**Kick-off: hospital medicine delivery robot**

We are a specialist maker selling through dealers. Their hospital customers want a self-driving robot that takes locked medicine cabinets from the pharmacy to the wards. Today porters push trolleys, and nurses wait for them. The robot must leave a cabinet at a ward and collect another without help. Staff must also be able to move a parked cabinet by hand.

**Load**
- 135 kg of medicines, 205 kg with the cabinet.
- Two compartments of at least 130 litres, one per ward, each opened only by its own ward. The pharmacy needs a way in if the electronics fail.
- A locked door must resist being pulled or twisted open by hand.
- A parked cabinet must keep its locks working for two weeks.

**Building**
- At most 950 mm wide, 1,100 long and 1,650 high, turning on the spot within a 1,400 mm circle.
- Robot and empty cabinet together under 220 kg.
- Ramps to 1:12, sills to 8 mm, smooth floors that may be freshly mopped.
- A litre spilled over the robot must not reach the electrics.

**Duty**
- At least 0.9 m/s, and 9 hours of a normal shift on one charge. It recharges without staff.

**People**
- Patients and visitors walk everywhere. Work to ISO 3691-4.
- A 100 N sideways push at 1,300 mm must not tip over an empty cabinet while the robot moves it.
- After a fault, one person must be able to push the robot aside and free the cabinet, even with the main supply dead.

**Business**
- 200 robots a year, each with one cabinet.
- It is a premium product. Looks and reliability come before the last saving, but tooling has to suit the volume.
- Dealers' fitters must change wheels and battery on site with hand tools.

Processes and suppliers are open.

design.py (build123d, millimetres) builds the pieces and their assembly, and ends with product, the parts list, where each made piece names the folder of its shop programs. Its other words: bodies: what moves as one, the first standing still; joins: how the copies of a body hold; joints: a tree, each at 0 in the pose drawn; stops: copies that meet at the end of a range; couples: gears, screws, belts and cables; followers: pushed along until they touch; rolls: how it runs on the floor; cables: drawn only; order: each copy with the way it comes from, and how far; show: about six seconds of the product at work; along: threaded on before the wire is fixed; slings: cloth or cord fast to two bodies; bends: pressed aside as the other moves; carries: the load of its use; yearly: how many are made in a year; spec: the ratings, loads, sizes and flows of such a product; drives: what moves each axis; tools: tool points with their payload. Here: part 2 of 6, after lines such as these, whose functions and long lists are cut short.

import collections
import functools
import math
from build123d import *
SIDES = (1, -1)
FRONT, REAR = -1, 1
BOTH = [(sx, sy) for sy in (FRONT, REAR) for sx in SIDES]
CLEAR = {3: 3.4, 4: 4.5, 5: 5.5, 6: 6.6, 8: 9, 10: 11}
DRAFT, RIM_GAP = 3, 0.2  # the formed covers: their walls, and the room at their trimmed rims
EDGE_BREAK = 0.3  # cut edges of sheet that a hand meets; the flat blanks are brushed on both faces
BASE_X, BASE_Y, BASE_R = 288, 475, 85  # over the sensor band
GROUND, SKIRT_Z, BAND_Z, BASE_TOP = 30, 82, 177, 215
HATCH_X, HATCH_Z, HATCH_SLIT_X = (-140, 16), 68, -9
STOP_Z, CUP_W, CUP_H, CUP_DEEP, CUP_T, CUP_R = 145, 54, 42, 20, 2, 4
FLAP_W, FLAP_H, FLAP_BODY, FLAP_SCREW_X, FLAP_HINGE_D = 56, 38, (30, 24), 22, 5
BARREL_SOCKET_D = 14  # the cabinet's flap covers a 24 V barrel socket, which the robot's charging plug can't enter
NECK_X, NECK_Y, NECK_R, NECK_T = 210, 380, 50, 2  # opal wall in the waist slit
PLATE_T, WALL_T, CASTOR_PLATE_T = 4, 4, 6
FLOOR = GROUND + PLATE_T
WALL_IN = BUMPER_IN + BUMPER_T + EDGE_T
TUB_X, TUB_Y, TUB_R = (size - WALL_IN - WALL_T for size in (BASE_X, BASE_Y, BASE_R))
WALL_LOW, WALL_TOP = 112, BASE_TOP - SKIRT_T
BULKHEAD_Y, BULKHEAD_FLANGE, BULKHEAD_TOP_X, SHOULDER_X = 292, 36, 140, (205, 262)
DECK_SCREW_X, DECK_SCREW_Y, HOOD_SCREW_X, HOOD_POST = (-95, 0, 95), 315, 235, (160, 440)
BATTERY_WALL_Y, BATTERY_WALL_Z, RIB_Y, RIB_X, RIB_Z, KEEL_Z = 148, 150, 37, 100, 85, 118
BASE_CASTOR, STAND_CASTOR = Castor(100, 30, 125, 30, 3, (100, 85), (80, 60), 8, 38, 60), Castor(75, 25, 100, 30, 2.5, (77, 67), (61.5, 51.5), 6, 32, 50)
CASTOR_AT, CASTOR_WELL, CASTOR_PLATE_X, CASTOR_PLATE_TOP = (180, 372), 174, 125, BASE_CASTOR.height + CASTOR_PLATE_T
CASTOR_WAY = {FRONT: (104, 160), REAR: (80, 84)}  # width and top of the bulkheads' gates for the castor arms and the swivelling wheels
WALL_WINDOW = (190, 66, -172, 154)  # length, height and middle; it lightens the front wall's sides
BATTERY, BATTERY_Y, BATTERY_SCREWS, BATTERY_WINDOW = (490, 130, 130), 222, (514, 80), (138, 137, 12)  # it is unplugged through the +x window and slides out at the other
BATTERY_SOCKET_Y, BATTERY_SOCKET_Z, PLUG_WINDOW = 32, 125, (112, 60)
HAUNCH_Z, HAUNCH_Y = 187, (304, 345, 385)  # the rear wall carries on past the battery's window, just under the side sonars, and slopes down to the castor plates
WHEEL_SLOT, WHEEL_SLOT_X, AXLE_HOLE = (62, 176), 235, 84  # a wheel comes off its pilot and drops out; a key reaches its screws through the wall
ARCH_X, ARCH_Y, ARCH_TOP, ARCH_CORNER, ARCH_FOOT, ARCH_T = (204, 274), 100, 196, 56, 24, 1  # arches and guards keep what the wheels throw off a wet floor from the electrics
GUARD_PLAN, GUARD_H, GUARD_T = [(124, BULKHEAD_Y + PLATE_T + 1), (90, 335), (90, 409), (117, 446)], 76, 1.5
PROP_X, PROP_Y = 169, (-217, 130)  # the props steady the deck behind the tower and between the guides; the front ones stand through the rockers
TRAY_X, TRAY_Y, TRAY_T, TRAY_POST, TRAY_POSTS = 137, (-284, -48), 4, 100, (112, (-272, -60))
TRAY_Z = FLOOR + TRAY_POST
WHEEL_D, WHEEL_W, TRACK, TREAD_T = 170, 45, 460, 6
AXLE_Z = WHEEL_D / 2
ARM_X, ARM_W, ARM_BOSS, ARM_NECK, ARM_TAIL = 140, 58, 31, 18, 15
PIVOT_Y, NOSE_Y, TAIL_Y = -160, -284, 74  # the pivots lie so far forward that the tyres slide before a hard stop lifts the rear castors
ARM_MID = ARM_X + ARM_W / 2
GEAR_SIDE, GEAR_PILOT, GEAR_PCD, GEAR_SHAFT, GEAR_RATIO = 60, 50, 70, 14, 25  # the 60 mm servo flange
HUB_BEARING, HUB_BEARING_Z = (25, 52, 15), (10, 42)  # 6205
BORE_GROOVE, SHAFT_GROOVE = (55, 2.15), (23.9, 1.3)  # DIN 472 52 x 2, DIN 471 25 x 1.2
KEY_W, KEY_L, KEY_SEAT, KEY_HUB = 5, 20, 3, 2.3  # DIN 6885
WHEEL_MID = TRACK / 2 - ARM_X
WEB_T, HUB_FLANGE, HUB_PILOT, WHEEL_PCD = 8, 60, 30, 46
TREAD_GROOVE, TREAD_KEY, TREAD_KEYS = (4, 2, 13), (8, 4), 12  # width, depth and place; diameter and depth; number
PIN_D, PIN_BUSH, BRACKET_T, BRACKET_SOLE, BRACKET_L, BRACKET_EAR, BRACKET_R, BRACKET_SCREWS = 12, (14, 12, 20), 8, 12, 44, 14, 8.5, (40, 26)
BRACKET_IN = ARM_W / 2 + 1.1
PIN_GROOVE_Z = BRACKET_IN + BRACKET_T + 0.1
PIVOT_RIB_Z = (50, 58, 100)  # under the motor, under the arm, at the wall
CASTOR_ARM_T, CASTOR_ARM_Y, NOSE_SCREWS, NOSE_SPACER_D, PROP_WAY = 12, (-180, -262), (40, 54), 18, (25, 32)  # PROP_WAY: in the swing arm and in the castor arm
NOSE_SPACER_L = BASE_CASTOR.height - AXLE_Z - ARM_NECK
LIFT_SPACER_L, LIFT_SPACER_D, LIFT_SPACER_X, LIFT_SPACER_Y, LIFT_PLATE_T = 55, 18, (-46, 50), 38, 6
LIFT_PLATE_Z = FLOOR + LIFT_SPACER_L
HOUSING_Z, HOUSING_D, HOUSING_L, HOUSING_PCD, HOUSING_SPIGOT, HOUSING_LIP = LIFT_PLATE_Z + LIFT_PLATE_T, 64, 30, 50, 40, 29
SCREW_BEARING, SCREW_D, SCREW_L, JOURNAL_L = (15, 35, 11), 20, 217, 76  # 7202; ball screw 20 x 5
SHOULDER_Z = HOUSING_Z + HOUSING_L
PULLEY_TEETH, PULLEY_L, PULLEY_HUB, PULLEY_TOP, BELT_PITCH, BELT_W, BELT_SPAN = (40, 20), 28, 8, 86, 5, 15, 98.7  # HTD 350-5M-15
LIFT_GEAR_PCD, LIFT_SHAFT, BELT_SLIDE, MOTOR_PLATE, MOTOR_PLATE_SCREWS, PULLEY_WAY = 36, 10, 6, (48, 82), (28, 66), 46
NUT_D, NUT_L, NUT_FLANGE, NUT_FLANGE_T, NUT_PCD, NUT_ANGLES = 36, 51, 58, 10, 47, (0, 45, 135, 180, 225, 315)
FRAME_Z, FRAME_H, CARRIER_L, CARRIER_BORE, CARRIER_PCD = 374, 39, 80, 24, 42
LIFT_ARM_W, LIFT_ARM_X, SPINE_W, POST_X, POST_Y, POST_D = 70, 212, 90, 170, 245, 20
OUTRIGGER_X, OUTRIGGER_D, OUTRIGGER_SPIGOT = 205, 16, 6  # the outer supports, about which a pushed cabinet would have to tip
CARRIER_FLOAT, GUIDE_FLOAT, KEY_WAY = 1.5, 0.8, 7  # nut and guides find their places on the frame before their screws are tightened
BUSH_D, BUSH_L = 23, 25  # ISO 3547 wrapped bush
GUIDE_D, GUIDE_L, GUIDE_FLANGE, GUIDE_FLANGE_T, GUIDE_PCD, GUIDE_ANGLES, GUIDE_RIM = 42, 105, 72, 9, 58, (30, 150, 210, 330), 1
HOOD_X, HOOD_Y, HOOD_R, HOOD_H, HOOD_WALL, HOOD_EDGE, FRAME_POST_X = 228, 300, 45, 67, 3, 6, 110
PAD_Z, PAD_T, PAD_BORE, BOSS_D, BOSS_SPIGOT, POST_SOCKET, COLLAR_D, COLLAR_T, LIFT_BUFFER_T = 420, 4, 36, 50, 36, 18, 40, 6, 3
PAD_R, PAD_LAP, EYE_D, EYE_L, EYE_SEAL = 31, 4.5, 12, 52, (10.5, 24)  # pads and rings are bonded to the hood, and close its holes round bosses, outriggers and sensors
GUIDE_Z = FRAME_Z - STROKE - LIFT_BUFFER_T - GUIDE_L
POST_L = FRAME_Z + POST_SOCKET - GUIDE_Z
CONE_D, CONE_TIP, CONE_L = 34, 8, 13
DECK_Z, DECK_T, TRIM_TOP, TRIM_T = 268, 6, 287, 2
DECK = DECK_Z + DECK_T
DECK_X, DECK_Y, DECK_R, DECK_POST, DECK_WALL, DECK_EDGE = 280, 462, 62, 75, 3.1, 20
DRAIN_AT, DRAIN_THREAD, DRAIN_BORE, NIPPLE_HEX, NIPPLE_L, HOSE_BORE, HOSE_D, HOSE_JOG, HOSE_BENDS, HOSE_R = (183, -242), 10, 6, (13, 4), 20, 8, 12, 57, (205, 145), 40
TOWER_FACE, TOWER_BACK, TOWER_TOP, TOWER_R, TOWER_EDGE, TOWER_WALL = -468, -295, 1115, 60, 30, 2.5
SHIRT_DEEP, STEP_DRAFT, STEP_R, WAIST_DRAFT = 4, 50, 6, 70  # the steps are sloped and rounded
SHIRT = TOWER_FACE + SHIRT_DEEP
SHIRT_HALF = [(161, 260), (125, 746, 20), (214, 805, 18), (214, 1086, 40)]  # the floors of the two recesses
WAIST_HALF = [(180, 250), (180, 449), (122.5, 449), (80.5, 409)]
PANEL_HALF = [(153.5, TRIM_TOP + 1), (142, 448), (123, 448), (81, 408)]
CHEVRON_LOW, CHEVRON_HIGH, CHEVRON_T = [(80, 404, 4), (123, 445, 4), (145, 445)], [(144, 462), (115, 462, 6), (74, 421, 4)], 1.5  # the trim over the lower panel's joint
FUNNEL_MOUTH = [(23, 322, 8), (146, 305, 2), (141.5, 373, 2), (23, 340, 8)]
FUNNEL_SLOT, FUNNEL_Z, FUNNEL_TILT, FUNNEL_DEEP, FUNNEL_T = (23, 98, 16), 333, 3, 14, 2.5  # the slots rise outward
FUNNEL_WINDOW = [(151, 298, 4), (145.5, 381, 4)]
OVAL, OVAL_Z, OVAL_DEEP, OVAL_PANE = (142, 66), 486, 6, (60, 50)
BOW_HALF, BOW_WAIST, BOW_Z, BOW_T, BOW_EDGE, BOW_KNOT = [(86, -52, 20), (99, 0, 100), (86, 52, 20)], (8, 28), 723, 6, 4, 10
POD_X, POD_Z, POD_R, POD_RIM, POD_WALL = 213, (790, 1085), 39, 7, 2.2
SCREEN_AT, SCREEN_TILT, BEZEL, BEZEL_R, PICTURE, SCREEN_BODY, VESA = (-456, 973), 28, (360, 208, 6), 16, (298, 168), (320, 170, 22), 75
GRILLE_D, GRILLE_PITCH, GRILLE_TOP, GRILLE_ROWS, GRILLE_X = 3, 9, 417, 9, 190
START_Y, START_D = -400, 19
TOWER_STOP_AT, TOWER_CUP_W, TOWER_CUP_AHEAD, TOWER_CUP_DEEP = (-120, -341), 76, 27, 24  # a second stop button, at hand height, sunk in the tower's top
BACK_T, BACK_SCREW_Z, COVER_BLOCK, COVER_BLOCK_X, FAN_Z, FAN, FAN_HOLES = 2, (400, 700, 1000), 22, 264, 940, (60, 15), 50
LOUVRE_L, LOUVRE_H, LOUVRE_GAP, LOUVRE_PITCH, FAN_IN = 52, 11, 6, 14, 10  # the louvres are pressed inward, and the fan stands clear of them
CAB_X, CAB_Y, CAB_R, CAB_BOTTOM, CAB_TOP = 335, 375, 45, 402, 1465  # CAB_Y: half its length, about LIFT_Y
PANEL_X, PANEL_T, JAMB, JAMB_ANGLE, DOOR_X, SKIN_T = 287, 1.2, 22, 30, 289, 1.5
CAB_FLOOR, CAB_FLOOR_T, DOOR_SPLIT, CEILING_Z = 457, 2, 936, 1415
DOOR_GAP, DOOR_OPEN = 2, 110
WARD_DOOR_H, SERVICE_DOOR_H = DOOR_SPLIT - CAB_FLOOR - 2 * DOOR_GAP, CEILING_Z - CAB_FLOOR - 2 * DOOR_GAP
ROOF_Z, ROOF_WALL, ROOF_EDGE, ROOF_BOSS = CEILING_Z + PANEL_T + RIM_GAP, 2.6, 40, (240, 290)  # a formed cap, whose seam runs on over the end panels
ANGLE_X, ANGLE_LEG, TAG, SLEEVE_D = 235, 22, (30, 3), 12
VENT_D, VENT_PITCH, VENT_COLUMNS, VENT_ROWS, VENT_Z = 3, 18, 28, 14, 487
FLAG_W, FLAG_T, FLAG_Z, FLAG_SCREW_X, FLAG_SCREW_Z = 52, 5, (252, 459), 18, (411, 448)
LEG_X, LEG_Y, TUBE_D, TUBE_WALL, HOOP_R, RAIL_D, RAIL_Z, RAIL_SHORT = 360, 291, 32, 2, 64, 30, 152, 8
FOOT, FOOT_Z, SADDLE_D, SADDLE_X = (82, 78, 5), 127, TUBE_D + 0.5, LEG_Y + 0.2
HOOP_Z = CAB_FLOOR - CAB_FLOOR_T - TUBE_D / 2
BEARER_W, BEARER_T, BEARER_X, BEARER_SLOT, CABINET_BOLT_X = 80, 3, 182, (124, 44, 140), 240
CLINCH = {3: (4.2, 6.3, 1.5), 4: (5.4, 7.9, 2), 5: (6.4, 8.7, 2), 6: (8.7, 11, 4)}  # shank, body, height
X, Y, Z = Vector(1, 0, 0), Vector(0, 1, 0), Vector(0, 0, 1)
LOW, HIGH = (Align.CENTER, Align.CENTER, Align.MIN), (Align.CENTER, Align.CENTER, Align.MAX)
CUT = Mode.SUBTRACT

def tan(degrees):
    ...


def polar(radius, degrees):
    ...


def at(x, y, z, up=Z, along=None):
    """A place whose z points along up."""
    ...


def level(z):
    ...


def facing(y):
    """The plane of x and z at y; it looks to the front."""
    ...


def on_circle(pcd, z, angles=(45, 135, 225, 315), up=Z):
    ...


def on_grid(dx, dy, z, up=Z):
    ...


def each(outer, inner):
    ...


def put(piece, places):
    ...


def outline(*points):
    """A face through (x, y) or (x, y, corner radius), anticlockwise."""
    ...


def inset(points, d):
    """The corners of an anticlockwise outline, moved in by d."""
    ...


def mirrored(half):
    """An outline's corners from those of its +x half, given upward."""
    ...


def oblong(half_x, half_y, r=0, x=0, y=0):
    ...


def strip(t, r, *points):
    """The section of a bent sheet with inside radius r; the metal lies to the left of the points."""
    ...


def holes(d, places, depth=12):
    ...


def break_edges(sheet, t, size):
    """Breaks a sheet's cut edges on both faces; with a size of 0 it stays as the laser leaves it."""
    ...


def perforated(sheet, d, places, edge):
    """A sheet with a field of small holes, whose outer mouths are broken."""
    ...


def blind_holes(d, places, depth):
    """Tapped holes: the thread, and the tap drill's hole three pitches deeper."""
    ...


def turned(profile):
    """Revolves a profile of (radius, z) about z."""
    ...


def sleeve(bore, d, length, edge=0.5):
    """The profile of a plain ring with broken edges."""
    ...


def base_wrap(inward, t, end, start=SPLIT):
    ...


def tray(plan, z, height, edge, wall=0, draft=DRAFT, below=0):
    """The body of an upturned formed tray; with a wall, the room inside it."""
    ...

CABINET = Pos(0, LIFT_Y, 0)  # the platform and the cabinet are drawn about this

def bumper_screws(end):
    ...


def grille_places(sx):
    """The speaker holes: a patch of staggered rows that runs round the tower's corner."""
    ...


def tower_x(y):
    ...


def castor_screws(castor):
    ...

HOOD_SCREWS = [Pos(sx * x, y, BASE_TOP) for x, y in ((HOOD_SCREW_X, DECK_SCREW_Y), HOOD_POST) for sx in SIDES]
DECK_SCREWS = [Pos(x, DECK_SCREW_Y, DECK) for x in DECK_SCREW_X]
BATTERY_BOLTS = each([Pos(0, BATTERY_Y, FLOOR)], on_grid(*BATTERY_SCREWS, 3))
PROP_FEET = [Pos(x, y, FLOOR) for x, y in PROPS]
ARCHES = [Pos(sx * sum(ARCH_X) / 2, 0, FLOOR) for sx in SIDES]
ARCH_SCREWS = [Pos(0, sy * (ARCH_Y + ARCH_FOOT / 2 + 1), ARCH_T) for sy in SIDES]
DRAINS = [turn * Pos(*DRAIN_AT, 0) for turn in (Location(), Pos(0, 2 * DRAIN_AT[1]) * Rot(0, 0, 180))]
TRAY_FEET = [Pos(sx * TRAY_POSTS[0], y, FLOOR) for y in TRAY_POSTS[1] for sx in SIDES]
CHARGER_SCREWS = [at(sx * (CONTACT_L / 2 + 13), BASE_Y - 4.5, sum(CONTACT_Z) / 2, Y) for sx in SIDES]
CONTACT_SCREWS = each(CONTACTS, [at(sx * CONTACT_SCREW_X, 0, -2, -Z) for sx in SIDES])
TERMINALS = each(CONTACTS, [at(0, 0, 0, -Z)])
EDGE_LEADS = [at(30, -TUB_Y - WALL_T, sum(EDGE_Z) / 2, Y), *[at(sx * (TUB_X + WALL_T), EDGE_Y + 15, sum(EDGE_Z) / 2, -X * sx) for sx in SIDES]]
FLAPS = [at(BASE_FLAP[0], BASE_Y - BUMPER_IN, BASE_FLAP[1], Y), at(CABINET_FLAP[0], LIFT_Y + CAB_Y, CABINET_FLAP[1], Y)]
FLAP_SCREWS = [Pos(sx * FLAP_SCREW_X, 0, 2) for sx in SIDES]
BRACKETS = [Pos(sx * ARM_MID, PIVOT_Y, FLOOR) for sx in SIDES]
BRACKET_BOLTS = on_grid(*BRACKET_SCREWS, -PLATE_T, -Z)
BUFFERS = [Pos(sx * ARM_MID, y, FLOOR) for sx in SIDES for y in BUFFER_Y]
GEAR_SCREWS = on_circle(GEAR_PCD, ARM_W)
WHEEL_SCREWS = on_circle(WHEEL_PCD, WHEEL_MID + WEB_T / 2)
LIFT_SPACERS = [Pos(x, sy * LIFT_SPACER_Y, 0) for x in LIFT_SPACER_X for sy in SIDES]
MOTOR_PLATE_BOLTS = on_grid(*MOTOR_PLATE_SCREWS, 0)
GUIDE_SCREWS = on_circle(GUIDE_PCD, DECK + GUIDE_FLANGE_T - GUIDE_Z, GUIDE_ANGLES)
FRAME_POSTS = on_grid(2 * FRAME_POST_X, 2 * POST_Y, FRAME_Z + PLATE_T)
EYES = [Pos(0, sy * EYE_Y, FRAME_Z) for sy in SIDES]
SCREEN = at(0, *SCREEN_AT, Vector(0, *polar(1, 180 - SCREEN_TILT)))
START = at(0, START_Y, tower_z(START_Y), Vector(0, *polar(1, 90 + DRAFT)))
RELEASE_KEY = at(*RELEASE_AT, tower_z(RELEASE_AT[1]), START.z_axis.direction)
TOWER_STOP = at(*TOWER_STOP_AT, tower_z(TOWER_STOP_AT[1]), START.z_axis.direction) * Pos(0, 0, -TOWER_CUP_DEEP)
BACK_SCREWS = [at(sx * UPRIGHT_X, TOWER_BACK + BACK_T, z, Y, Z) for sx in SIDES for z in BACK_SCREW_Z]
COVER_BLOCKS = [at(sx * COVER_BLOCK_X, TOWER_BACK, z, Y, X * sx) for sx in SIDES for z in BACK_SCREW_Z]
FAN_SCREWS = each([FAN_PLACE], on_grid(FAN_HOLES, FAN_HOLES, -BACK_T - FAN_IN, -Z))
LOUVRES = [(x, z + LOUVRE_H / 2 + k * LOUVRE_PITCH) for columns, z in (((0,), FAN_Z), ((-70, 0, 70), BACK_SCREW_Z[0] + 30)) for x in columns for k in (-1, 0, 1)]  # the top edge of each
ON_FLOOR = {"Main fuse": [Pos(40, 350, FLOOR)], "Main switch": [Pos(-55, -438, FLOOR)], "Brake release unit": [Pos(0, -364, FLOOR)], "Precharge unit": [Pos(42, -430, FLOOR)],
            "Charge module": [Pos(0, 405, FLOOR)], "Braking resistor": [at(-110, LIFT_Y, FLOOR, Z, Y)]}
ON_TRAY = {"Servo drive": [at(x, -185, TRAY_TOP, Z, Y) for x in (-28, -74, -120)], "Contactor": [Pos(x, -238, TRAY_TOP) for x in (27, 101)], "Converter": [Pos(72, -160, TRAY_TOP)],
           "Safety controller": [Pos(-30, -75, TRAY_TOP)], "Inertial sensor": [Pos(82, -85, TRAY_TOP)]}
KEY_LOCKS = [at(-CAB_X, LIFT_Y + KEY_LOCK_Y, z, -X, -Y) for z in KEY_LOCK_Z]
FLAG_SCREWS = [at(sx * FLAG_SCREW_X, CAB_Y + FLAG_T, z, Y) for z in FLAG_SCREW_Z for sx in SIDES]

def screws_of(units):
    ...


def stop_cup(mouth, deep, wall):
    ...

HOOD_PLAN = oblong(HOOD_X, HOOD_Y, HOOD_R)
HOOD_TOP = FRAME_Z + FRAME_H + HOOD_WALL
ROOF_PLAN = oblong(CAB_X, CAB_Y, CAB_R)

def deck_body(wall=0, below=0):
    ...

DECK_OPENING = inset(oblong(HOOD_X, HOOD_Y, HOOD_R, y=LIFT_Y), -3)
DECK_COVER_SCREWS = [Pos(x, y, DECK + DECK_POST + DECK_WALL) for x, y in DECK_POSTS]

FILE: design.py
def make_deck_cover():
    with BuildPart() as part:
        add(deck_body())
        add(deck_body(DECK_WALL, 1), mode=CUT)
        split(bisect_by=facing(TOWER_BACK + BACK_T + 0.5), keep=Keep.BOTTOM)
        extrude(level(TRIM_TOP) * outline(*DECK_OPENING), DECK_POST + 10, mode=CUT)
        holes(5, DECK_COVER_SCREWS)
    return part.part


LIFT_HOOD_SCREWS = each(FRAME_POSTS, [Pos(0, 0, FRAME_H - PLATE_T + HOOD_WALL)])
PAD_PLAN = [(2 * PAD_R, 0, PAD_R - (OUTRIGGER_X - POST_X) / 2), (*polar(2 * PAD_R, 120), PAD_R), (*polar(2 * PAD_R, 240), PAD_R)]  # round a boss, and drawn out over its outrigger
PADS = [Pos(sx * POST_X, sy * POST_Y, HOOD_TOP) * Rot(0, 0, 90 - 90 * sx) for sx, sy in BOTH]
HOOD_OPENINGS = put(outline(*inset(PAD_PLAN, PAD_LAP)), PADS)
EYE_SEALS = each(EYES, [Pos(0, 0, HOOD_TOP - FRAME_Z)])


def hood_body(wall=0, below=0):
    return tray(HOOD_PLAN, HOOD_TOP - HOOD_H, HOOD_H, HOOD_EDGE, wall, below=below)


def make_lift_hood():
    with BuildPart() as part:
        add(hood_body())
        add(hood_body(HOOD_WALL, 1), mode=CUT)
        for opening in HOOD_OPENINGS:
            extrude(opening, -HOOD_WALL, mode=CUT)
        holes(5, LIFT_HOOD_SCREWS, 5)
        holes(EYE_D + 2, EYE_SEALS)
    return part.part


# ================================================================ tower covers


def recess(half, floor, wall, draft, deeper=0):
    """The room that a recess takes from the tower's front; its sloped sides pass through the outline at y = floor."""
    deep = floor - TOWER_FACE + 1
    mouth = inset(mirrored(half), -deep * tan(draft) - wall * tan(45 - draft / 2))
    return Solid.extrude_taper(facing(TOWER_FACE + wall - 1) * outline(*mouth), Y * (deep + deeper), draft)


def tower_body(wall=0, back=TOWER_BACK - RIM_GAP, low=TRIM_TOP + RIM_GAP):
    """The tower's outer body; with a wall, the room inside it."""
    half = [(tower_x(TOWER_FACE + wall) - wall, TOWER_FACE + wall, TOWER_R - wall), (tower_x(back) - wall, back)]
    with BuildPart() as body:
        extrude(level(low) * outline(*mirrored(half)), TOWER_TOP + 10 - low)
        split(bisect_by=Plane(START).offset(-wall), keep=Keep.BOTTOM)
        fillet(body.faces().sort_by(Axis.Z)[-1].edges().sort_by(Axis.Y)[:-1], TOWER_EDGE - wall)
        skin, shirt = body.part.shell(), recess(SHIRT_HALF, SHIRT, wall, STEP_DRAFT)
        add(shirt, mode=CUT)
        fillet([e for e in body.edges() if e.center().Z > low + 1 and max(s.distance_to(e @ 0.5) for s in (skin, shirt.shell())) < 0.001], STEP_R - wall)
        add(recess(WAIST_HALF, SHIRT + SHIRT_DEEP, wall, WAIST_DRAFT) & recess(SHIRT_HALF, SHIRT, wall, STEP_DRAFT, SHIRT_DEEP + 1), mode=CUT)  # the lower panel's seat
    return body.part


POD_EDGE = oblong(POD_X, (POD_Z[1] - POD_Z[0]) / 2, POD_R, y=sum(POD_Z) / 2)
BOW_TIE = [(x, BOW_Z + z, r) for x, z, r in [(0, -BOW_WAIST[0], BOW_WAIST[1]), *BOW_HALF, (0, *BOW_WAIST), *[(-x, z, r) for x, z, r in BOW_HALF[::-1]]]]
OVAL_EDGE = oblong(OVAL[0] / 2, OVAL[1] / 2, OVAL[1] / 2 - 0.5, y=OVAL_Z)
TOWER_WINDOWS = [inset(POD_EDGE, 4), inset(BOW_TIE, 5), OVAL_EDGE, mirrored(FUNNEL_WINDOW)]
STOP_NOTCH_L = TOWER_BACK - TOWER_STOP_AT[1] + TOWER_CUP_AHEAD


def make_tower_shell():
    with BuildPart() as part:
        add(tower_body())
        add(tower_body(TOWER_WALL, TOWER_BACK + 1, TRIM_TOP - 1), mode=CUT)
        for window in TOWER_WINDOWS:
            extrude(facing(TOWER_FACE) * outline(*window), -20, mode=CUT)
        holes(GRILLE_D, grille_places(1) + grille_places(-1), 5)
        holes(START_D + 0.5, [START, RELEASE_KEY])
        extrude(level(TOWER_TOP) * outline(*oblong(TOWER_CUP_W / 2, STOP_NOTCH_L, CUP_R, TOWER_STOP_AT[0], TOWER_BACK)), -10, mode=CUT)  # over the stop button's cup
    return part.part


def make_tower_stop_cup():
    behind = STOP_NOTCH_L - TOWER_CUP_AHEAD - 2 * CUP_T
    with BuildPart() as part:
        add(stop_cup(mirrored([(TOWER_CUP_W / 2, -TOWER_CUP_AHEAD, CUP_R), (TOWER_CUP_W / 2, behind, CUP_R)]), TOWER_CUP_DEEP, TOWER_WALL))
        with Locations((0, behind, TOWER_CUP_DEEP)):  # its rear rim closes the shell's notch and locates it
            Box(TOWER_CUP_W - 4 * RIM_GAP, 2 * CUP_T, TOWER_WALL, align=(Align.CENTER, Align.MIN, Align.MAX))
        split(bisect_by=Plane(TOWER_STOP.inverse() * facing(TOWER_BACK - RIM_GAP).location))
    return part.part


def pod_body(wall=0, beyond=0):
    """All that lies behind the screen surround's face, or behind its back. It sweeps from the rim to the leaning seat."""
    def ring(half_x, low, high, r, top, shoulder, hip, chin):  # the last four: how far each mitre lies out, in walls
        return outline(*mirrored([(half_x + hip * wall, low - chin * wall, r + hip * wall), (half_x + shoulder * wall, high + top * wall, r + shoulder * wall)])).outer_wire()

    face, edge, half = facing(SHIRT - POD_WALL + wall), outline(*inset(POD_EDGE, -beyond)).outer_wire(), BEZEL[1] / 2 + 4
    rim = ring(POD_X - POD_RIM, POD_Z[0] + POD_RIM, POD_Z[1] - POD_RIM, POD_R - POD_RIM, 0.8, 1, -0.7, -0.1)
    seat = ring(BEZEL[0] / 2 + 4, -half, half, BEZEL_R + 4, 1.4, 0.8, -0.9, -0.6)
    return Solid.make_loft([facing(-390 + wall) * edge, face * edge, face * rim, SCREEN * Pos(0, 0, -wall) * seat], ruled=True)


SCREEN_OPENING = oblong(SCREEN_BODY[0] / 2 + 2, SCREEN_BODY[1] / 2 - 2, 6, y=SCREEN_AT[1] - 5)


def make_screen_surround():
    with BuildPart() as part:
        add(pod_body())
        add(pod_body(POD_WALL, 2), mode=CUT)
        extrude(facing(SCREEN_AT[0]) * outline(*SCREEN_OPENING), BEZEL[1] / 2, both=True, mode=CUT)
    return part.part


def make_bow_tie_window():
    with BuildPart() as part:
        extrude(facing(SHIRT) * outline(*BOW_TIE), BOW_T)
        fillet(part.faces().sort_by(Axis.Y)[0].edges(), BOW_EDGE)
        holes(BOW_KNOT, [at(0, SHIRT - BOW_T, BOW_Z, -Y)], 1)
    return part.part


def make_oval_surround():
    with BuildPart() as part:
        extrude(facing(SHIRT) * outline(*inset(OVAL_EDGE, 0.6)), -OVAL_DEEP - 2)
        extrude(facing(SHIRT + TOWER_WALL) * outline(*inset(OVAL_EDGE, -5)), -2)  # bonding flange
        extrude(facing(SHIRT) * outline(*inset(OVAL_EDGE, 2.2)), -OVAL_DEEP, taper=30, mode=CUT)
        extrude(facing(SHIRT) * outline(*oblong(OVAL_PANE[0] / 2 + 0.5, OVAL_PANE[1] / 2 + 0.5, 3, y=OVAL_Z)), -20, mode=CUT)
    return part.part


def make_lower_panel():
    with BuildPart() as part:
        extrude(facing(SHIRT) * outline(*mirrored(PANEL_HALF)), -SHIRT_DEEP)
        for mouth in (FUNNEL_MOUTH, mirrored(FUNNEL_MOUTH)[4:]):
            extrude(facing(SHIRT) * outline(*mouth), -SHIRT_DEEP, mode=CUT)
    return part.part


def make_chevron_trim(edge=EDGE_BREAK):
    with BuildPart() as part:
        extrude(facing(SHIRT) * outline(*mirrored(CHEVRON_LOW + CHEVRON_HIGH)), CHEVRON_T)
        break_edges(part, CHEVRON_T, edge)
    return part.part


FUNNEL_THROAT = oblong((FUNNEL_SLOT[1] - FUNNEL_SLOT[0]) / 2, FUNNEL_SLOT[2] / 2, FUNNEL_SLOT[2] / 2 - 0.5)
FUNNEL_BACK = SHIRT + SHIRT_DEEP + FUNNEL_DEEP
SLOT_CAMERAS = [at(sx * sum(FUNNEL_SLOT[:2]) / 2, FUNNEL_BACK, FUNNEL_Z, -Y) * Rot(0, 0, sx * FUNNEL_TILT) for sx in SIDES]


@functools.cache
def make_right_funnel():
    mouth, throat = FUNNEL_MOUTH, SLOT_CAMERAS[0] * Pos(0, 0, FUNNEL_T) * outline(*FUNNEL_THROAT[-1:], *FUNNEL_THROAT[:-1])
    with BuildPart() as part:
        extrude(facing(SHIRT + SHIRT_DEEP) * outline(*inset(mouth, -FUNNEL_T)), -FUNNEL_DEEP)
        loft([facing(SHIRT + SHIRT_DEEP) * outline(*mouth), throat], ruled=True, mode=CUT)
        extrude(throat, -FUNNEL_T, mode=CUT)
    return part.part


def make_left_funnel():
    with BuildPart() as part:
        mirror(make_right_funnel(), Plane.YZ)
    return part.part


def make_tower_back():
    top = TOWER_TOP - 0.5
    with BuildPart() as part:
        extrude(facing(TOWER_BACK) * outline(*mirrored([(DECK_X - 0.5, TRIM_TOP + 0.5), (DECK_X - 0.5, top, TOWER_EDGE)])), -BACK_T)
        holes(CLEAR[5], BACK_SCREWS)
        holes(CLEAR[4], COVER_BLOCKS + FAN_SCREWS)
        for x, z in LOUVRES:  # air out behind the fan and in at the foot; they open upward inside, so that water runs back out
            side, outer = Plane.YZ.offset(x), TOWER_BACK + BACK_T
            extrude(side * outline((TOWER_BACK, z), (TOWER_BACK - LOUVRE_GAP - BACK_T, z), (TOWER_BACK, z - LOUVRE_H)), LOUVRE_L / 2, both=True)
            extrude(side * outline((outer, z), (TOWER_BACK - LOUVRE_GAP, z), (outer, z - LOUVRE_H)), LOUVRE_L / 2 - BACK_T, both=True, mode=CUT)
    return part.part


def make_fan_collar():
    with BuildPart() as part:  # it leads the fan's air to the louvres
        extrude(outline(*oblong(FAN[0] / 2, FAN[0] / 2, 4)), FAN_IN)
        extrude(outline(*oblong(LOUVRE_L / 2 + 1, LOUVRE_PITCH + LOUVRE_H / 2 + 1, 2)), FAN_IN, mode=CUT)
        holes(CLEAR[4], on_grid(FAN_HOLES, FAN_HOLES, 0), FAN_IN)
    return part.part


# ================================================================ cabinet covers


def end_panel(end, edge):
    tip = (PANEL_X - polar(JAMB, JAMB_ANGLE)[1], CAB_Y - polar(JAMB, JAMB_ANGLE)[0])
    plan = [(end * x, end * y) for x, y in mirrored([tip, (PANEL_X, CAB_Y)])]
    with BuildPart() as part:
        extrude(level(CAB_BOTTOM) * strip(PANEL_T, 1.5, *plan), CEILING_Z - CAB_BOTTOM)
        break_edges(part, PANEL_T, edge)
        if end == REAR:
            holes(BARREL_SOCKET_D + 1, [CABINET.inverse() * FLAPS[1]])
            holes(CLINCH[4][0], FLAG_SCREWS)
            holes(CLINCH[3][0], each([CABINET.inverse() * FLAPS[1]], FLAP_SCREWS))
    return perforated(part.part, VENT_D, vent_places(), edge) if end == REAR else part.part


def vent_places():
    return [at((k - (VENT_COLUMNS - 1 - row % 2) / 2) * VENT_PITCH, CAB_Y, VENT_Z + row * (VENT_PITCH - 2.5), Y) for row in range(VENT_ROWS) for k in range(VENT_COLUMNS - row % 2)]


def make_front_panel(edge=EDGE_BREAK):
    return end_panel(FRONT, edge)


def make_rear_panel(edge=EDGE_BREAK):
    return end_panel(REAR, edge)


def side_wrap(edge):
    """The plan of a skin that covers the +x side and both its corners."""
    return strip(SKIN_T, CAB_R - SKIN_T, (edge, -CAB_Y), (CAB_X, -CAB_Y), (CAB_X, CAB_Y), (edge, CAB_Y))


def make_sill(edge=EDGE_BREAK):
    half, top = TUBE_D / 2 + 1.5, HOOP_Z + 9
    with BuildPart() as part:
        extrude(level(CAB_BOTTOM) * side_wrap(PANEL_X - 2), CAB_FLOOR - CAB_BOTTOM)
        for y in (-LEG_Y, LEG_Y):  # the stand's hoops pass here
            notch = [(y - half, CAB_BOTTOM - 1), (y + half, CAB_BOTTOM - 1), (y + half, top, half), (y - half, top, half)]
            extrude(Plane.YZ.offset(CAB_X) * outline(*notch), -SKIN_T, mode=CUT)
        break_edges(part, SKIN_T, edge)
    return part.part


def make_ward_door(edge=EDGE_BREAK):
    with BuildPart() as part:
        extrude(side_wrap(DOOR_X), WARD_DOOR_H)
        break_edges(part, SKIN_T, edge)
    return part.part


def make_service_door(edge=EDGE_BREAK):
    with BuildPart() as part:
        extrude(level(CAB_FLOOR + DOOR_GAP) * side_wrap(DOOR_X).rotate(Axis.Z, 180), SERVICE_DOOR_H)
        break_edges(part, SKIN_T, edge)
        for place in KEY_LOCKS:
            with BuildSketch(Plane(CABINET.inverse() * place)):  # the cam lock's standard cut-out
                Circle(19.2 / 2)
                Rectangle(20, 16.2, mode=Mode.INTERSECT)
            extrude(amount=-SKIN_T, mode=CUT)
    return part.part


def roof_body(wall=0, below=0):
    return tray(ROOF_PLAN, ROOF_Z, CAB_TOP - ROOF_Z, ROOF_EDGE, wall, below=below)


def make_roof_cap():
    with BuildPart() as part:
        add(roof_body())
        add(roof_body(ROOF_WALL, 1), mode=CUT)
    return part.part


def make_docking_flag():
    with BuildPart() as part:
        extrude(facing(CAB_Y) * outline(*oblong(FLAG_W / 2, (FLAG_Z[1] - FLAG_Z[0]) / 2, 4, y=sum(FLAG_Z) / 2)), -FLAG_T)
        holes(CLEAR[4], FLAG_SCREWS)
    return part.part


# ================================================================ stand


def make_hoop():
    foot = FOOT_Z + FOOT[2]
    with BuildPart() as part:
        with BuildLine(Plane.XZ) as path:
            FilletPolyline((-LEG_X, foot), (-LEG_X, HOOP_Z), (LEG_X, HOOP_Z), (LEG_X, foot), radius=HOOP_R)
        with BuildSketch(Plane((-LEG_X, 0, foot))):
            Circle(TUBE_D / 2)
            Circle(TUBE_D / 2 - TUBE_WALL, mode=CUT)
        sweep(path=path.line)
        holes(SLEEVE_D + 0.1, [Pos(sx * CABINET_BOLT_X, 0, HOOP_Z) for sx in SIDES], TUBE_D)
    return part.part


def make_hoop_sleeve():
    return tube(CLEAR[8], SLEEVE_D, TUBE_D)  # it takes the bolt's squeeze off the tube


def make_side_rail():
    with BuildPart() as part:
        with BuildSketch(Plane.YZ):
            Circle(RAIL_D / 2)
            Circle(RAIL_D / 2 - TUBE_WALL, mode=CUT)
        extrude(amount=LEG_Y - RAIL_SHORT, both=True)
        holes(SADDLE_D, [Pos(s * SADDLE_X, 0) for s in SIDES], RAIL_D)  # saddles for the legs
        holes(4, [Pos(0, 0, -RAIL_D / 2)], 5)  # vent for welding
    return part.part


def make_foot_plate():
    with BuildPart() as part:
        extrude(outline(*oblong(FOOT[0] / 2, FOOT[1] / 2, 10)), FOOT[2])
        holes(CLEAR[6], castor_screws(STAND_CASTOR))
        Hole(3)
    return part.part


# ================================================================ chassis


def make_floor_plate(edge=EDGE_BREAK):
    with BuildPart() as part:
        with BuildSketch(level(GROUND)):
            RectangleRounded(2 * TUB_X, 2 * TUB_Y, TUB_R)
            with GridLocations(2 * CASTOR_AT[0], 2 * CASTOR_AT[1], 2, 2):
                Circle(CASTOR_WELL / 2, mode=CUT)
            with GridLocations(2 * WHEEL_SLOT_X, 0, 2, 1):
                RectangleRounded(*WHEEL_SLOT, 8, mode=CUT)
        extrude(amount=PLATE_T)
        break_edges(part, PLATE_T, edge)
        holes(CLEAR[6], each(BRACKETS, BRACKET_BOLTS) + BUFFERS)
        holes(CLEAR[8], each([CABINET * Pos(0, 0, FLOOR)], LIFT_SPACERS) + PROP_FEET)
        holes(CLINCH[6][0], BATTERY_BOLTS)
        holes(HOSE_D + 0.5, each(DRAINS, [Pos(HOSE_JOG, 0, FLOOR)]))
        holes(4, TRAY_FEET + screws_of(ON_FLOOR) + each(ARCHES, ARCH_SCREWS))
    return part.part


def tub_wall(end):
    step, low = BULKHEAD_Y + PLATE_T + 4, CASTOR_PLATE_TOP + 4
    top = [(step, WALL_LOW, 6)] if end == FRONT else [(HAUNCH_Y[0], HAUNCH_Z, 8), (HAUNCH_Y[1], HAUNCH_Z, 20), (HAUNCH_Y[2], low, 6)]
    above = [*top, (BASE_Y, top[-1][1]), (BASE_Y, BASE_TOP), (top[0][0], BASE_TOP)]
    with BuildPart() as part:
        extrude(level(GROUND) * base_wrap(WALL_IN, WALL_T, end, 0), WALL_TOP - GROUND)
        extrude(Plane((0, 0, 0), Y * end, X * end) * outline(*above), BASE_X, both=True, mode=CUT)
        holes(4, bumper_screws(end))
        holes(AXLE_HOLE, [at(0, 0, AXLE_Z, X)], BASE_X)
        holes(8, EDGE_LEADS[:1] if end == FRONT else EDGE_LEADS[1:])
        if end == FRONT:  # a finger reaches the main switch here
            extrude(facing(-TUB_Y) * outline(*oblong(24, 11, 4, ON_FLOOR["Main switch"][0].position.X, HATCH_Z - 14)), WALL_T, mode=CUT)
            extrude(Plane.YZ * outline(*oblong(WALL_WINDOW[0] / 2, WALL_WINDOW[1] / 2, 20, *WALL_WINDOW[2:])), BASE_X, both=True, mode=CUT)
        else:
            extrude(facing(TUB_Y) * outline(*mirrored([(CASTOR_PLATE_X - 10, WALL_LOW, 6), (CASTOR_PLATE_X - 10, BASE_TOP)])), -WALL_T, mode=CUT)  # for the stop button
            width, height, r = BATTERY_WINDOW
            extrude(Plane.YZ * Pos(BATTERY_Y, FLOOR - 1) * outline(*mirrored([(width / 2, 0, 3), (width / 2, height, r)])), -BASE_X, mode=CUT)
            extrude(Plane.YZ * outline(*oblong(PLUG_WINDOW[0] / 2, PLUG_WINDOW[1] / 2, 20, BATTERY_Y, BATTERY_SOCKET_Z)), BASE_X, mode=CUT)
            holes(16, CONTACT_SCREWS + TERMINALS)
            holes(4, CHARGER_SCREWS)
            with Locations(FLAPS[0]):
                Box(FLAP_BODY[0] + 1, FLAP_BODY[1] + 1, 20, mode=CUT)
            holes(3, each(FLAPS[:1], FLAP_SCREWS))
    return part.part


def make_front_wall():
    return tub_wall(FRONT)


def make_rear_wall():
    return tub_wall(REAR)


def bulkhead(end):
    bend, back, tip = 2 * PLATE_T, BULKHEAD_Y + PLATE_T, BULKHEAD_Y + BULKHEAD_FLANGE
    shoulder, neck = WALL_TOP - bend, DECK_Z - bend
    web = mirrored([(TUB_X, FLOOR), (TUB_X, shoulder), (NECK_X - 14, shoulder), (BULKHEAD_TOP_X, neck - 8), (BULKHEAD_TOP_X, neck)])
    with BuildPart() as part:
        extrude(facing(back) * outline(*web), PLATE_T)
        for top, x0, x1 in ((DECK_Z, -BULKHEAD_TOP_X, BULKHEAD_TOP_X), (WALL_TOP, *SHOULDER_X), (WALL_TOP, -SHOULDER_X[1], -SHOULDER_X[0])):
            extrude(Plane.YZ.offset(x0) * strip(PLATE_T, PLATE_T, (tip, top), (BULKHEAD_Y, top), (BULKHEAD_Y, top - bend - 1)), x1 - x0)
        with BuildSketch(facing(back)):  # cable ways
            with Locations((0, 200)), GridLocations(130, 0, 2, 1):
                RectangleRounded(100, 76, 15)
            with Locations((0, 95)):
                RectangleRounded(200, 64, 15)
            with Locations(*[(sx * CASTOR_AT[0], 0) for sx in SIDES]):
                RectangleRounded(CASTOR_WAY[end][0], 2 * CASTOR_WAY[end][1], 12)
        extrude(amount=PLATE_T, mode=CUT)
        holes(CLINCH[6][0], DECK_SCREWS)
        holes(4, HOOD_SCREWS[:2])
    return part.part


def make_bulkhead():
    return bulkhead(REAR)


def make_front_bulkhead():
    return bulkhead(FRONT)

def make_battery_wall():
    with BuildPart() as part:
        with BuildSketch(facing(BATTERY_WALL_Y)):
            add(outline(*mirrored([(TUB_X, FLOOR), (TUB_X, BATTERY_WALL_Z)])))
            with Locations((0, (FLOOR + BATTERY_WALL_Z) / 2)), GridLocations(130, 0, 4, 1):
                Circle(32, mode=CUT)
        extrude(amount=-PLATE_T)
    return part.part


def make_keel():
    with BuildPart() as part:
        side = outline((-BULKHEAD_Y, FLOOR), (RIB_Y, FLOOR), (RIB_Y, RIB_Z), (-60, KEEL_Z, 40), (PIVOT_Y - 20, KEEL_Z, 40), (-BULKHEAD_Y, FLOOR + 26))
        extrude(Plane.YZ * side, PLATE_T / 2, both=True)
    return part.part


def make_lift_rib():
    with BuildPart() as part:
        extrude(facing(RIB_Y) * outline(*mirrored([(RIB_X, FLOOR), (RIB_X, FLOOR + 16, 4), (30, RIB_Z, 10)])), -PLATE_T)
    return part.part


def make_castor_plate():
    near = BULKHEAD_Y + PLATE_T
    with BuildPart() as part:
        extrude(outline((CASTOR_PLATE_X, near), (TUB_X, near), (TUB_X, TUB_Y, TUB_R), (CASTOR_PLATE_X, TUB_Y)), CASTOR_PLATE_T / 2, both=True)
        holes(BASE_CASTOR.bolt, each([Pos(*CASTOR_AT)], castor_screws(BASE_CASTOR)))
        holes(4, [Pos(*HOOD_POST)])
    return part.part


def make_hood_tab():
    wall = HOOD_POST[1] - TUB_Y
    with BuildPart() as part:
        extrude(Plane.YZ * strip(PLATE_T, PLATE_T, (10, 0), (wall, 0), (wall, WALL_LOW - 16 - CASTOR_PLATE_TOP)), 12, both=True)
        Hole(2)
    return part.part


def make_pivot_rib():
    motor, arm, wall = PIVOT_RIB_Z
    with BuildPart() as part:  # it takes the rocker's load to keel and wall, and locates the bracket
        side = outline((PLATE_T / 2, FLOOR), (TUB_X, FLOOR), (TUB_X, wall), (ARM_X + ARM_W + 12, arm, 20), (ARM_X - 15, arm, 20), (ARM_X - 40, motor, 20), (PLATE_T / 2, motor))
        extrude(Plane.XZ * side, PLATE_T / 2, both=True)
    return part.part


def make_castor_guard():
    with BuildPart() as part:
        extrude(strip(GUARD_T, GUARD_T, *GUARD_PLAN), GUARD_H / 2, both=True)
    return part.part


def make_wheel_arch():
    top = ARCH_TOP - FLOOR
    half = [(ARCH_Y + ARCH_FOOT, 0), (ARCH_Y, 0), (ARCH_Y, top - ARCH_CORNER), (ARCH_Y - ARCH_CORNER, top)]
    with BuildPart() as part:
        extrude(Plane.YZ * strip(ARCH_T, 1.5, *mirrored(half)[::-1]), (ARCH_X[1] - ARCH_X[0]) / 2, both=True)
        holes(CLEAR[4], ARCH_SCREWS, 5)
    return part.part


def make_drive_tray():
    with BuildPart() as part:
        extrude(level(TRAY_Z) * outline(*oblong(TRAY_X, (TRAY_Y[1] - TRAY_Y[0]) / 2, 6, y=sum(TRAY_Y) / 2)), TRAY_T)
        holes(CLEAR[4], each(TRAY_FEET, [Pos(0, 0, TRAY_POST)]))
        holes(4, screws_of(ON_TRAY))
    return part.part


# ================================================================ drive module


BRACKET_PIN = at(BRACKET_IN + BRACKET_T, 0, AXLE_Z - FLOOR, X)
BRACKET_TOP = AXLE_Z - FLOOR + BRACKET_EAR
BRACKET_OUTLINE = mirrored([(BRACKET_IN + BRACKET_T, 0, 1), (BRACKET_IN + BRACKET_T, BRACKET_TOP, 1), (BRACKET_IN, BRACKET_TOP, 2), (BRACKET_IN, BRACKET_SOLE, BRACKET_R)])


def make_pivot_bracket():
    with BuildPart() as part:
        extrude(Plane.XZ * outline(*BRACKET_OUTLINE), BRACKET_L / 2, both=True)
        holes(PIN_D, [BRACKET_PIN], 2 * (BRACKET_IN + BRACKET_T))
        holes(6, BRACKET_BOLTS, PLATE_T + BRACKET_SOLE + BRACKET_R)
    return part.part


PIN_END, PIN_R = PIN_GROOVE_Z + 3.2, PIN_D / 2 - 0.02
PIN_HALF = [(PIN_R, PIN_GROOVE_Z), (4.5, PIN_GROOVE_Z), (4.5, PIN_GROOVE_Z + 1.15), (PIN_R, PIN_GROOVE_Z + 1.15), (PIN_R, PIN_END - 0.6), (PIN_R - 0.6, PIN_END), (0, PIN_END)]  # DIN 6799 9
PIVOT_PIN = [*[(r, -z) for r, z in PIN_HALF[::-1]], *PIN_HALF]


def make_pivot_pin():
    with BuildPart() as part:
        turned(PIVOT_PIN)
    return part.part


ARM_HALF = [(TAIL_Y, ARM_TAIL, 3), (ARM_BOSS + 1, ARM_TAIL, 9), (ARM_BOSS + 1, ARM_BOSS, 6), (-ARM_BOSS - 1, ARM_BOSS, 10), (-60, ARM_NECK, 20), (NOSE_Y, ARM_NECK, 2)]
ARM_OUTLINE = [*ARM_HALF, *[(x, -y, r) for x, y, r in ARM_HALF[::-1]]]
ARM_GROOVES = (HUB_BEARING_Z[0] - BORE_GROOVE[1], HUB_BEARING_Z[0] + HUB_BEARING[2])
ARM_PILOT_L, ARM_LIGHTENING = 4, (22, (-266, -126, -98, -70))
NOSE_FACES = [at(PROP_Y[0], s * ARM_NECK, ARM_W / 2, Y * s) for s in SIDES]  # both are tapped, as the arm is turned over for the other side


def make_swing_arm():
    with BuildPart() as part:
        extrude(outline(*ARM_OUTLINE), ARM_W)
        Hole(GEAR_PILOT / 2)
        holes(HUB_BEARING[1], [Pos(0, 0, ARM_W)], ARM_W - ARM_PILOT_L)
        with Locations(*[(0, 0, z) for z in ARM_GROOVES]):
            Cylinder(BORE_GROOVE[0] / 2, BORE_GROOVE[1], align=LOW, mode=CUT)
        holes(PIN_BUSH[0], [Pos(PIVOT_Y, 0)], ARM_W)
        holes(ARM_LIGHTENING[0], [Pos(x, 0) for x in ARM_LIGHTENING[1]], ARM_W)
        holes(CLEAR[5], GEAR_SCREWS, ARM_W)
        holes(PROP_WAY[0], NOSE_FACES[:1], 2 * ARM_NECK)
        holes(8, each(NOSE_FACES, on_grid(*NOSE_SCREWS[::-1], 0)), ARM_NECK)
        chamfer([e for e in part.edges().filter_by(GeomType.CIRCLE) if e.is_closed and abs(abs(e.center().Z - ARM_W / 2) - ARM_W / 2) < 0.01 and round(2 * e.radius) in (GEAR_PILOT, HUB_BEARING[1], PIN_BUSH[0])], 0.5)
    return part.part


def make_castor_arm():
    (x, y), (half_x, half_y), (tail, flare) = CASTOR_AT, (size / 2 for size in BASE_CASTOR.plate), CASTOR_ARM_Y
    plan = [(x - half_x, -y - half_y, 6), (x + half_x, -y - half_y, 6), (x + half_x, half_y - y, 20), (ARM_X + ARM_W + 1, flare, 40), (ARM_X + ARM_W + 1, tail, 6),
            (ARM_X, tail, 6), (ARM_X, -BULKHEAD_Y - 10, 40), (x - half_x, half_y - y, 20)]
    with BuildPart() as part:
        extrude(outline(*plan), CASTOR_ARM_T / 2, both=True)
        holes(PROP_WAY[1], [Pos(PROP_X, PROP_Y[0])])
        holes(CLEAR[8], each([Pos(ARM_MID, PROP_Y[0])], on_grid(*NOSE_SCREWS, 0)))
        holes(BASE_CASTOR.bolt, each([Pos(x, -y)], castor_screws(BASE_CASTOR)))
    return part.part


NOSE_SPACER = [(CLEAR[8] / 2, 0), *sleeve(0, NOSE_SPACER_D, NOSE_SPACER_L)[1:5], (CLEAR[8] / 2, NOSE_SPACER_L)]


def make_nose_spacer():
    with BuildPart() as part:
        turned(NOSE_SPACER)
    return part.part


JOURNAL_R, HUB_START, HUB_SHOULDER = HUB_BEARING[0] / 2 + 0.005, 5, HUB_BEARING_Z[1] + HUB_BEARING[2]
HUB_FACE, HUB_END, HUB_KEYED, HUB_BORE, HUB_FLANGE_T = WHEEL_MID - WEB_T / 2, WHEEL_MID + WEB_T / 2, 35, 20, 10
HUB_GROOVE = (HUB_BEARING_Z[0] - SHAFT_GROOVE[1], HUB_BEARING_Z[0])
WHEEL_HUB = [(GEAR_SHAFT / 2 + 0.5, HUB_START), (JOURNAL_R - 0.8, HUB_START), (JOURNAL_R, HUB_START + 0.8), (JOURNAL_R, HUB_GROOVE[0]), (SHAFT_GROOVE[0] / 2, HUB_GROOVE[0]),
             (SHAFT_GROOVE[0] / 2, HUB_GROOVE[1]), (JOURNAL_R, HUB_GROOVE[1]), (JOURNAL_R, HUB_SHOULDER), (16, HUB_SHOULDER), (16, HUB_FACE - HUB_FLANGE_T - 3), (19, HUB_FACE - HUB_FLANGE_T),
             (HUB_FLANGE / 2 - 0.5, HUB_FACE - HUB_FLANGE_T), (HUB_FLANGE / 2, HUB_FACE - HUB_FLANGE_T + 0.5), (HUB_FLANGE / 2, HUB_FACE - 0.5), (HUB_FLANGE / 2 - 0.5, HUB_FACE), (HUB_PILOT / 2 - 0.02, HUB_FACE),
             (HUB_PILOT / 2 - 0.02, HUB_END - 0.8), (HUB_PILOT / 2 - 0.82, HUB_END), (HUB_BORE / 2, HUB_END), (HUB_BORE / 2, HUB_KEYED), (GEAR_SHAFT / 2, HUB_KEYED), (GEAR_SHAFT / 2, HUB_START + 0.5)]


def make_wheel_hub():
    with BuildPart() as part:
        turned(WHEEL_HUB)
        Box(GEAR_SHAFT / 2 + KEY_HUB, KEY_W, HUB_KEYED, align=(Align.MIN, Align.CENTER, Align.MIN), mode=CUT)
        holes(6, WHEEL_SCREWS, 20)
    return part.part


BEARING_SPACER = sleeve(HUB_BEARING[0] + 0.2, 31, HUB_BEARING_Z[1] - HUB_BEARING_Z[0] - HUB_BEARING[2])


def make_bearing_spacer():
    with BuildPart() as part:
        turned(BEARING_SPACER)
    return part.part


RIM_R = WHEEL_D / 2 - TREAD_T
RIM_GROOVE = [(RIM_R - TREAD_GROOVE[1] * deep, TREAD_GROOVE[2] + side * TREAD_GROOVE[0] / 2) for deep, side in ((0, -1), (1, -1), (1, 1), (0, 1))]
RIM_KEYS = [Rot(0, 0, 360 * k / TREAD_KEYS) * at(RIM_R, 0, 0, X) for k in range(TREAD_KEYS)]  # the tread runs into these holes and both grooves, so it can't creep round or walk off
RIM_HALF = [*RIM_GROOVE, (RIM_R, WHEEL_W / 2 - 0.5), (RIM_R - 0.5, WHEEL_W / 2), (RIM_R - 5, WHEEL_W / 2), (RIM_R - 8, WEB_T / 2), (HUB_PILOT / 2 + 0.6, WEB_T / 2), (HUB_PILOT / 2, WEB_T / 2 - 0.6)]
WHEEL_RIM = [*[(r, -z) for r, z in RIM_HALF[::-1]], *RIM_HALF]


def make_wheel_rim():
    with BuildPart() as part:
        turned(WHEEL_RIM)
        holes(CLEAR[6], on_circle(WHEEL_PCD, 0))
        holes(TREAD_KEY[0], RIM_KEYS, TREAD_KEY[1])
    return part.part


def make_tyre():
    half, crown = WHEEL_W / 2 - 0.5, 0.6
    with BuildPart() as part:
        turned([(RIM_R, -half), (WHEEL_D / 2 - crown, -half, 3), (WHEEL_D / 2, 0), (WHEEL_D / 2 - crown, half, 3), (RIM_R, half), *RIM_GROOVE[::-1], *[(r, -z) for r, z in RIM_GROOVE]])
        with Locations(*each(RIM_KEYS, [Pos(0, 0, -TREAD_KEY[1])])):
            Cylinder(TREAD_KEY[0] / 2, TREAD_KEY[1] + 1, align=LOW)
    return part.part


def tube(bore, d, length):
    with BuildPart() as part:
        Cylinder(d / 2, length, align=LOW)
        Hole(bore / 2)
    return part.part


# ================================================================ lift


def make_lift_plate():
    with BuildPart() as part:
        with BuildSketch(level(LIFT_PLATE_Z)):
            add(outline((-62, -50, 8), (BELT_SPAN + 32, -50, 8), (BELT_SPAN + 32, 50, 8), (-62, 50, 8)))
            Circle(HOUSING_SPIGOT / 2 + 0.15, mode=CUT)
            with Locations((BELT_SPAN, 0)):  # the motor lifts out with its pulley
                SlotCenterToCenter(BELT_SLIDE, PULLEY_WAY, mode=CUT)
        extrude(amount=LIFT_PLATE_T)
        holes(CLEAR[8], each([Pos(0, 0, HOUSING_Z)], LIFT_SPACERS))
        holes(5, on_circle(HOUSING_PCD, HOUSING_Z) + each([Pos(BELT_SPAN, 0, HOUSING_Z)], MOTOR_PLATE_BOLTS))
    return part.part


def make_motor_plate():
    with BuildPart() as part:
        with BuildSketch():
            RectangleRounded(*MOTOR_PLATE, 4)
            Circle(LIFT_SHAFT / 2 + 3, mode=CUT)
            with Locations(*MOTOR_PLATE_BOLTS):  # it slides to tighten the belt
                SlotCenterToCenter(BELT_SLIDE, CLEAR[5], mode=CUT)
        extrude(amount=-PLATE_T)
        holes(CLEAR[4], on_circle(LIFT_GEAR_PCD, 0))
    return part.part


LIFT_SPACER = [(0, 0), *sleeve(0, LIFT_SPACER_D, LIFT_SPACER_L)[1:5], (0, LIFT_SPACER_L)]
PULLEY_SLEEVE = sleeve(SCREW_BEARING[0] + 0.1, 20, SHOULDER_Z - 2 * SCREW_BEARING[2] - PULLEY_TOP, 0.3)
SEAT_R, SEAT_Z = SCREW_BEARING[1] / 2, HOUSING_L - 2 * SCREW_BEARING[2]
BEARING_HOUSING = [(HOUSING_LIP / 2, -4), (HOUSING_SPIGOT / 2 - 0.6, -4), (HOUSING_SPIGOT / 2, -3.4), (HOUSING_SPIGOT / 2, 0), (HOUSING_D / 2 - 0.5, 0), (HOUSING_D / 2, 0.5), (HOUSING_D / 2, HOUSING_L - 0.5),
                   (HOUSING_D / 2 - 0.5, HOUSING_L), (SEAT_R + 0.6, HOUSING_L), (SEAT_R, HOUSING_L - 0.6), (SEAT_R, SEAT_Z), (HOUSING_LIP / 2, SEAT_Z)]
NUT_CARRIER = [(NUT_D / 2 + 0.6, 0), (NUT_FLANGE / 2 - 0.5, 0), (NUT_FLANGE / 2, 0.5), (NUT_FLANGE / 2, CARRIER_L - 0.5), (NUT_FLANGE / 2 - 0.5, CARRIER_L), (CARRIER_BORE / 2, CARRIER_L),
               (CARRIER_BORE / 2, NUT_L - NUT_FLANGE_T + 2), (NUT_D / 2, NUT_L - NUT_FLANGE_T + 2), (NUT_D / 2, 0.6)]
CARRIER_HOLES, CARRIER_TAPPED, POST_TAPPED = on_circle(NUT_PCD, 0, NUT_ANGLES, -Z) + on_circle(CARRIER_PCD, CARRIER_L), 14, 18
GUIDE_POST = [(0, 0), (POST_D / 2 - 1, 0), (POST_D / 2, 1), (POST_D / 2, POST_L - 1), (POST_D / 2 - 1, POST_L), (0, POST_L)]
DECK_PROP = [(0, 0), *sleeve(0, LIFT_SPACER_D, DECK_Z - FLOOR)[1:5], (0, DECK_Z - FLOOR)]
BOSS_L, BOSS_SEAT, SOCKET_R = PAD_Z - PAD_T - FRAME_Z, POST_SOCKET + 5, CONE_D / 2 - PAD_T + 1
PAD_BOSS = [(POST_D / 2 + 0.61, 0), (BOSS_SPIGOT / 2 - 0.5, 0), (BOSS_SPIGOT / 2, 0.5), (BOSS_SPIGOT / 2, PLATE_T), (BOSS_D / 2, PLATE_T), (BOSS_D / 2, BOSS_L - 0.5), (BOSS_D / 2 - 0.5, BOSS_L),
            (SOCKET_R, BOSS_L), (7, BOSS_L - SOCKET_R + 7), (7, BOSS_SEAT), (CLEAR[8] / 2, BOSS_SEAT), (CLEAR[8] / 2, POST_SOCKET), (POST_D / 2 + 0.01, POST_SOCKET), (POST_D / 2 + 0.01, 0.6)]
GUIDE_SEAT = [(BUSH_D / 2, 0.6), (BUSH_D / 2 + 0.6, 0), (GUIDE_D / 2 - 0.5, 0), (GUIDE_D / 2, 0.5)]
GUIDE_COLLAR = [(r, DECK - GUIDE_Z + z) for r, z in [(GUIDE_D / 2, 0), *sleeve(0, GUIDE_FLANGE, GUIDE_FLANGE_T)[1:5], (GUIDE_D / 2, GUIDE_FLANGE_T)]]
GUIDE_HOUSING = [*GUIDE_SEAT, *GUIDE_COLLAR, *[(r, GUIDE_L - z) for r, z in GUIDE_SEAT[::-1]]]
OUTRIGGER = [(0, -PLATE_T), (OUTRIGGER_SPIGOT / 2 - 0.5, -PLATE_T), (OUTRIGGER_SPIGOT / 2, 0.5 - PLATE_T), (OUTRIGGER_SPIGOT / 2, 0), (OUTRIGGER_D / 2, 0), (OUTRIGGER_D / 2, BOSS_L - PLATE_T), (0, BOSS_L - PLATE_T)]
STOP_COLLAR = [(CLEAR[8] / 2, 0), *sleeve(0, COLLAR_D, COLLAR_T)[1:5], (CLEAR[8] / 2, COLLAR_T)]


def make_deck_prop():
    with BuildPart() as part:
        turned(DECK_PROP)
        blind_holes(8, [at(0, 0, 0, -Z), Pos(0, 0, DECK_Z - FLOOR)], POST_TAPPED)
    return part.part


def make_guide_housing():
    with BuildPart() as part:
        turned(GUIDE_HOUSING)
        holes(5 + 2 * GUIDE_FLOAT, GUIDE_SCREWS)
    return part.part


def make_stop_collar():
    with BuildPart() as part:
        turned(STOP_COLLAR)
    return part.part
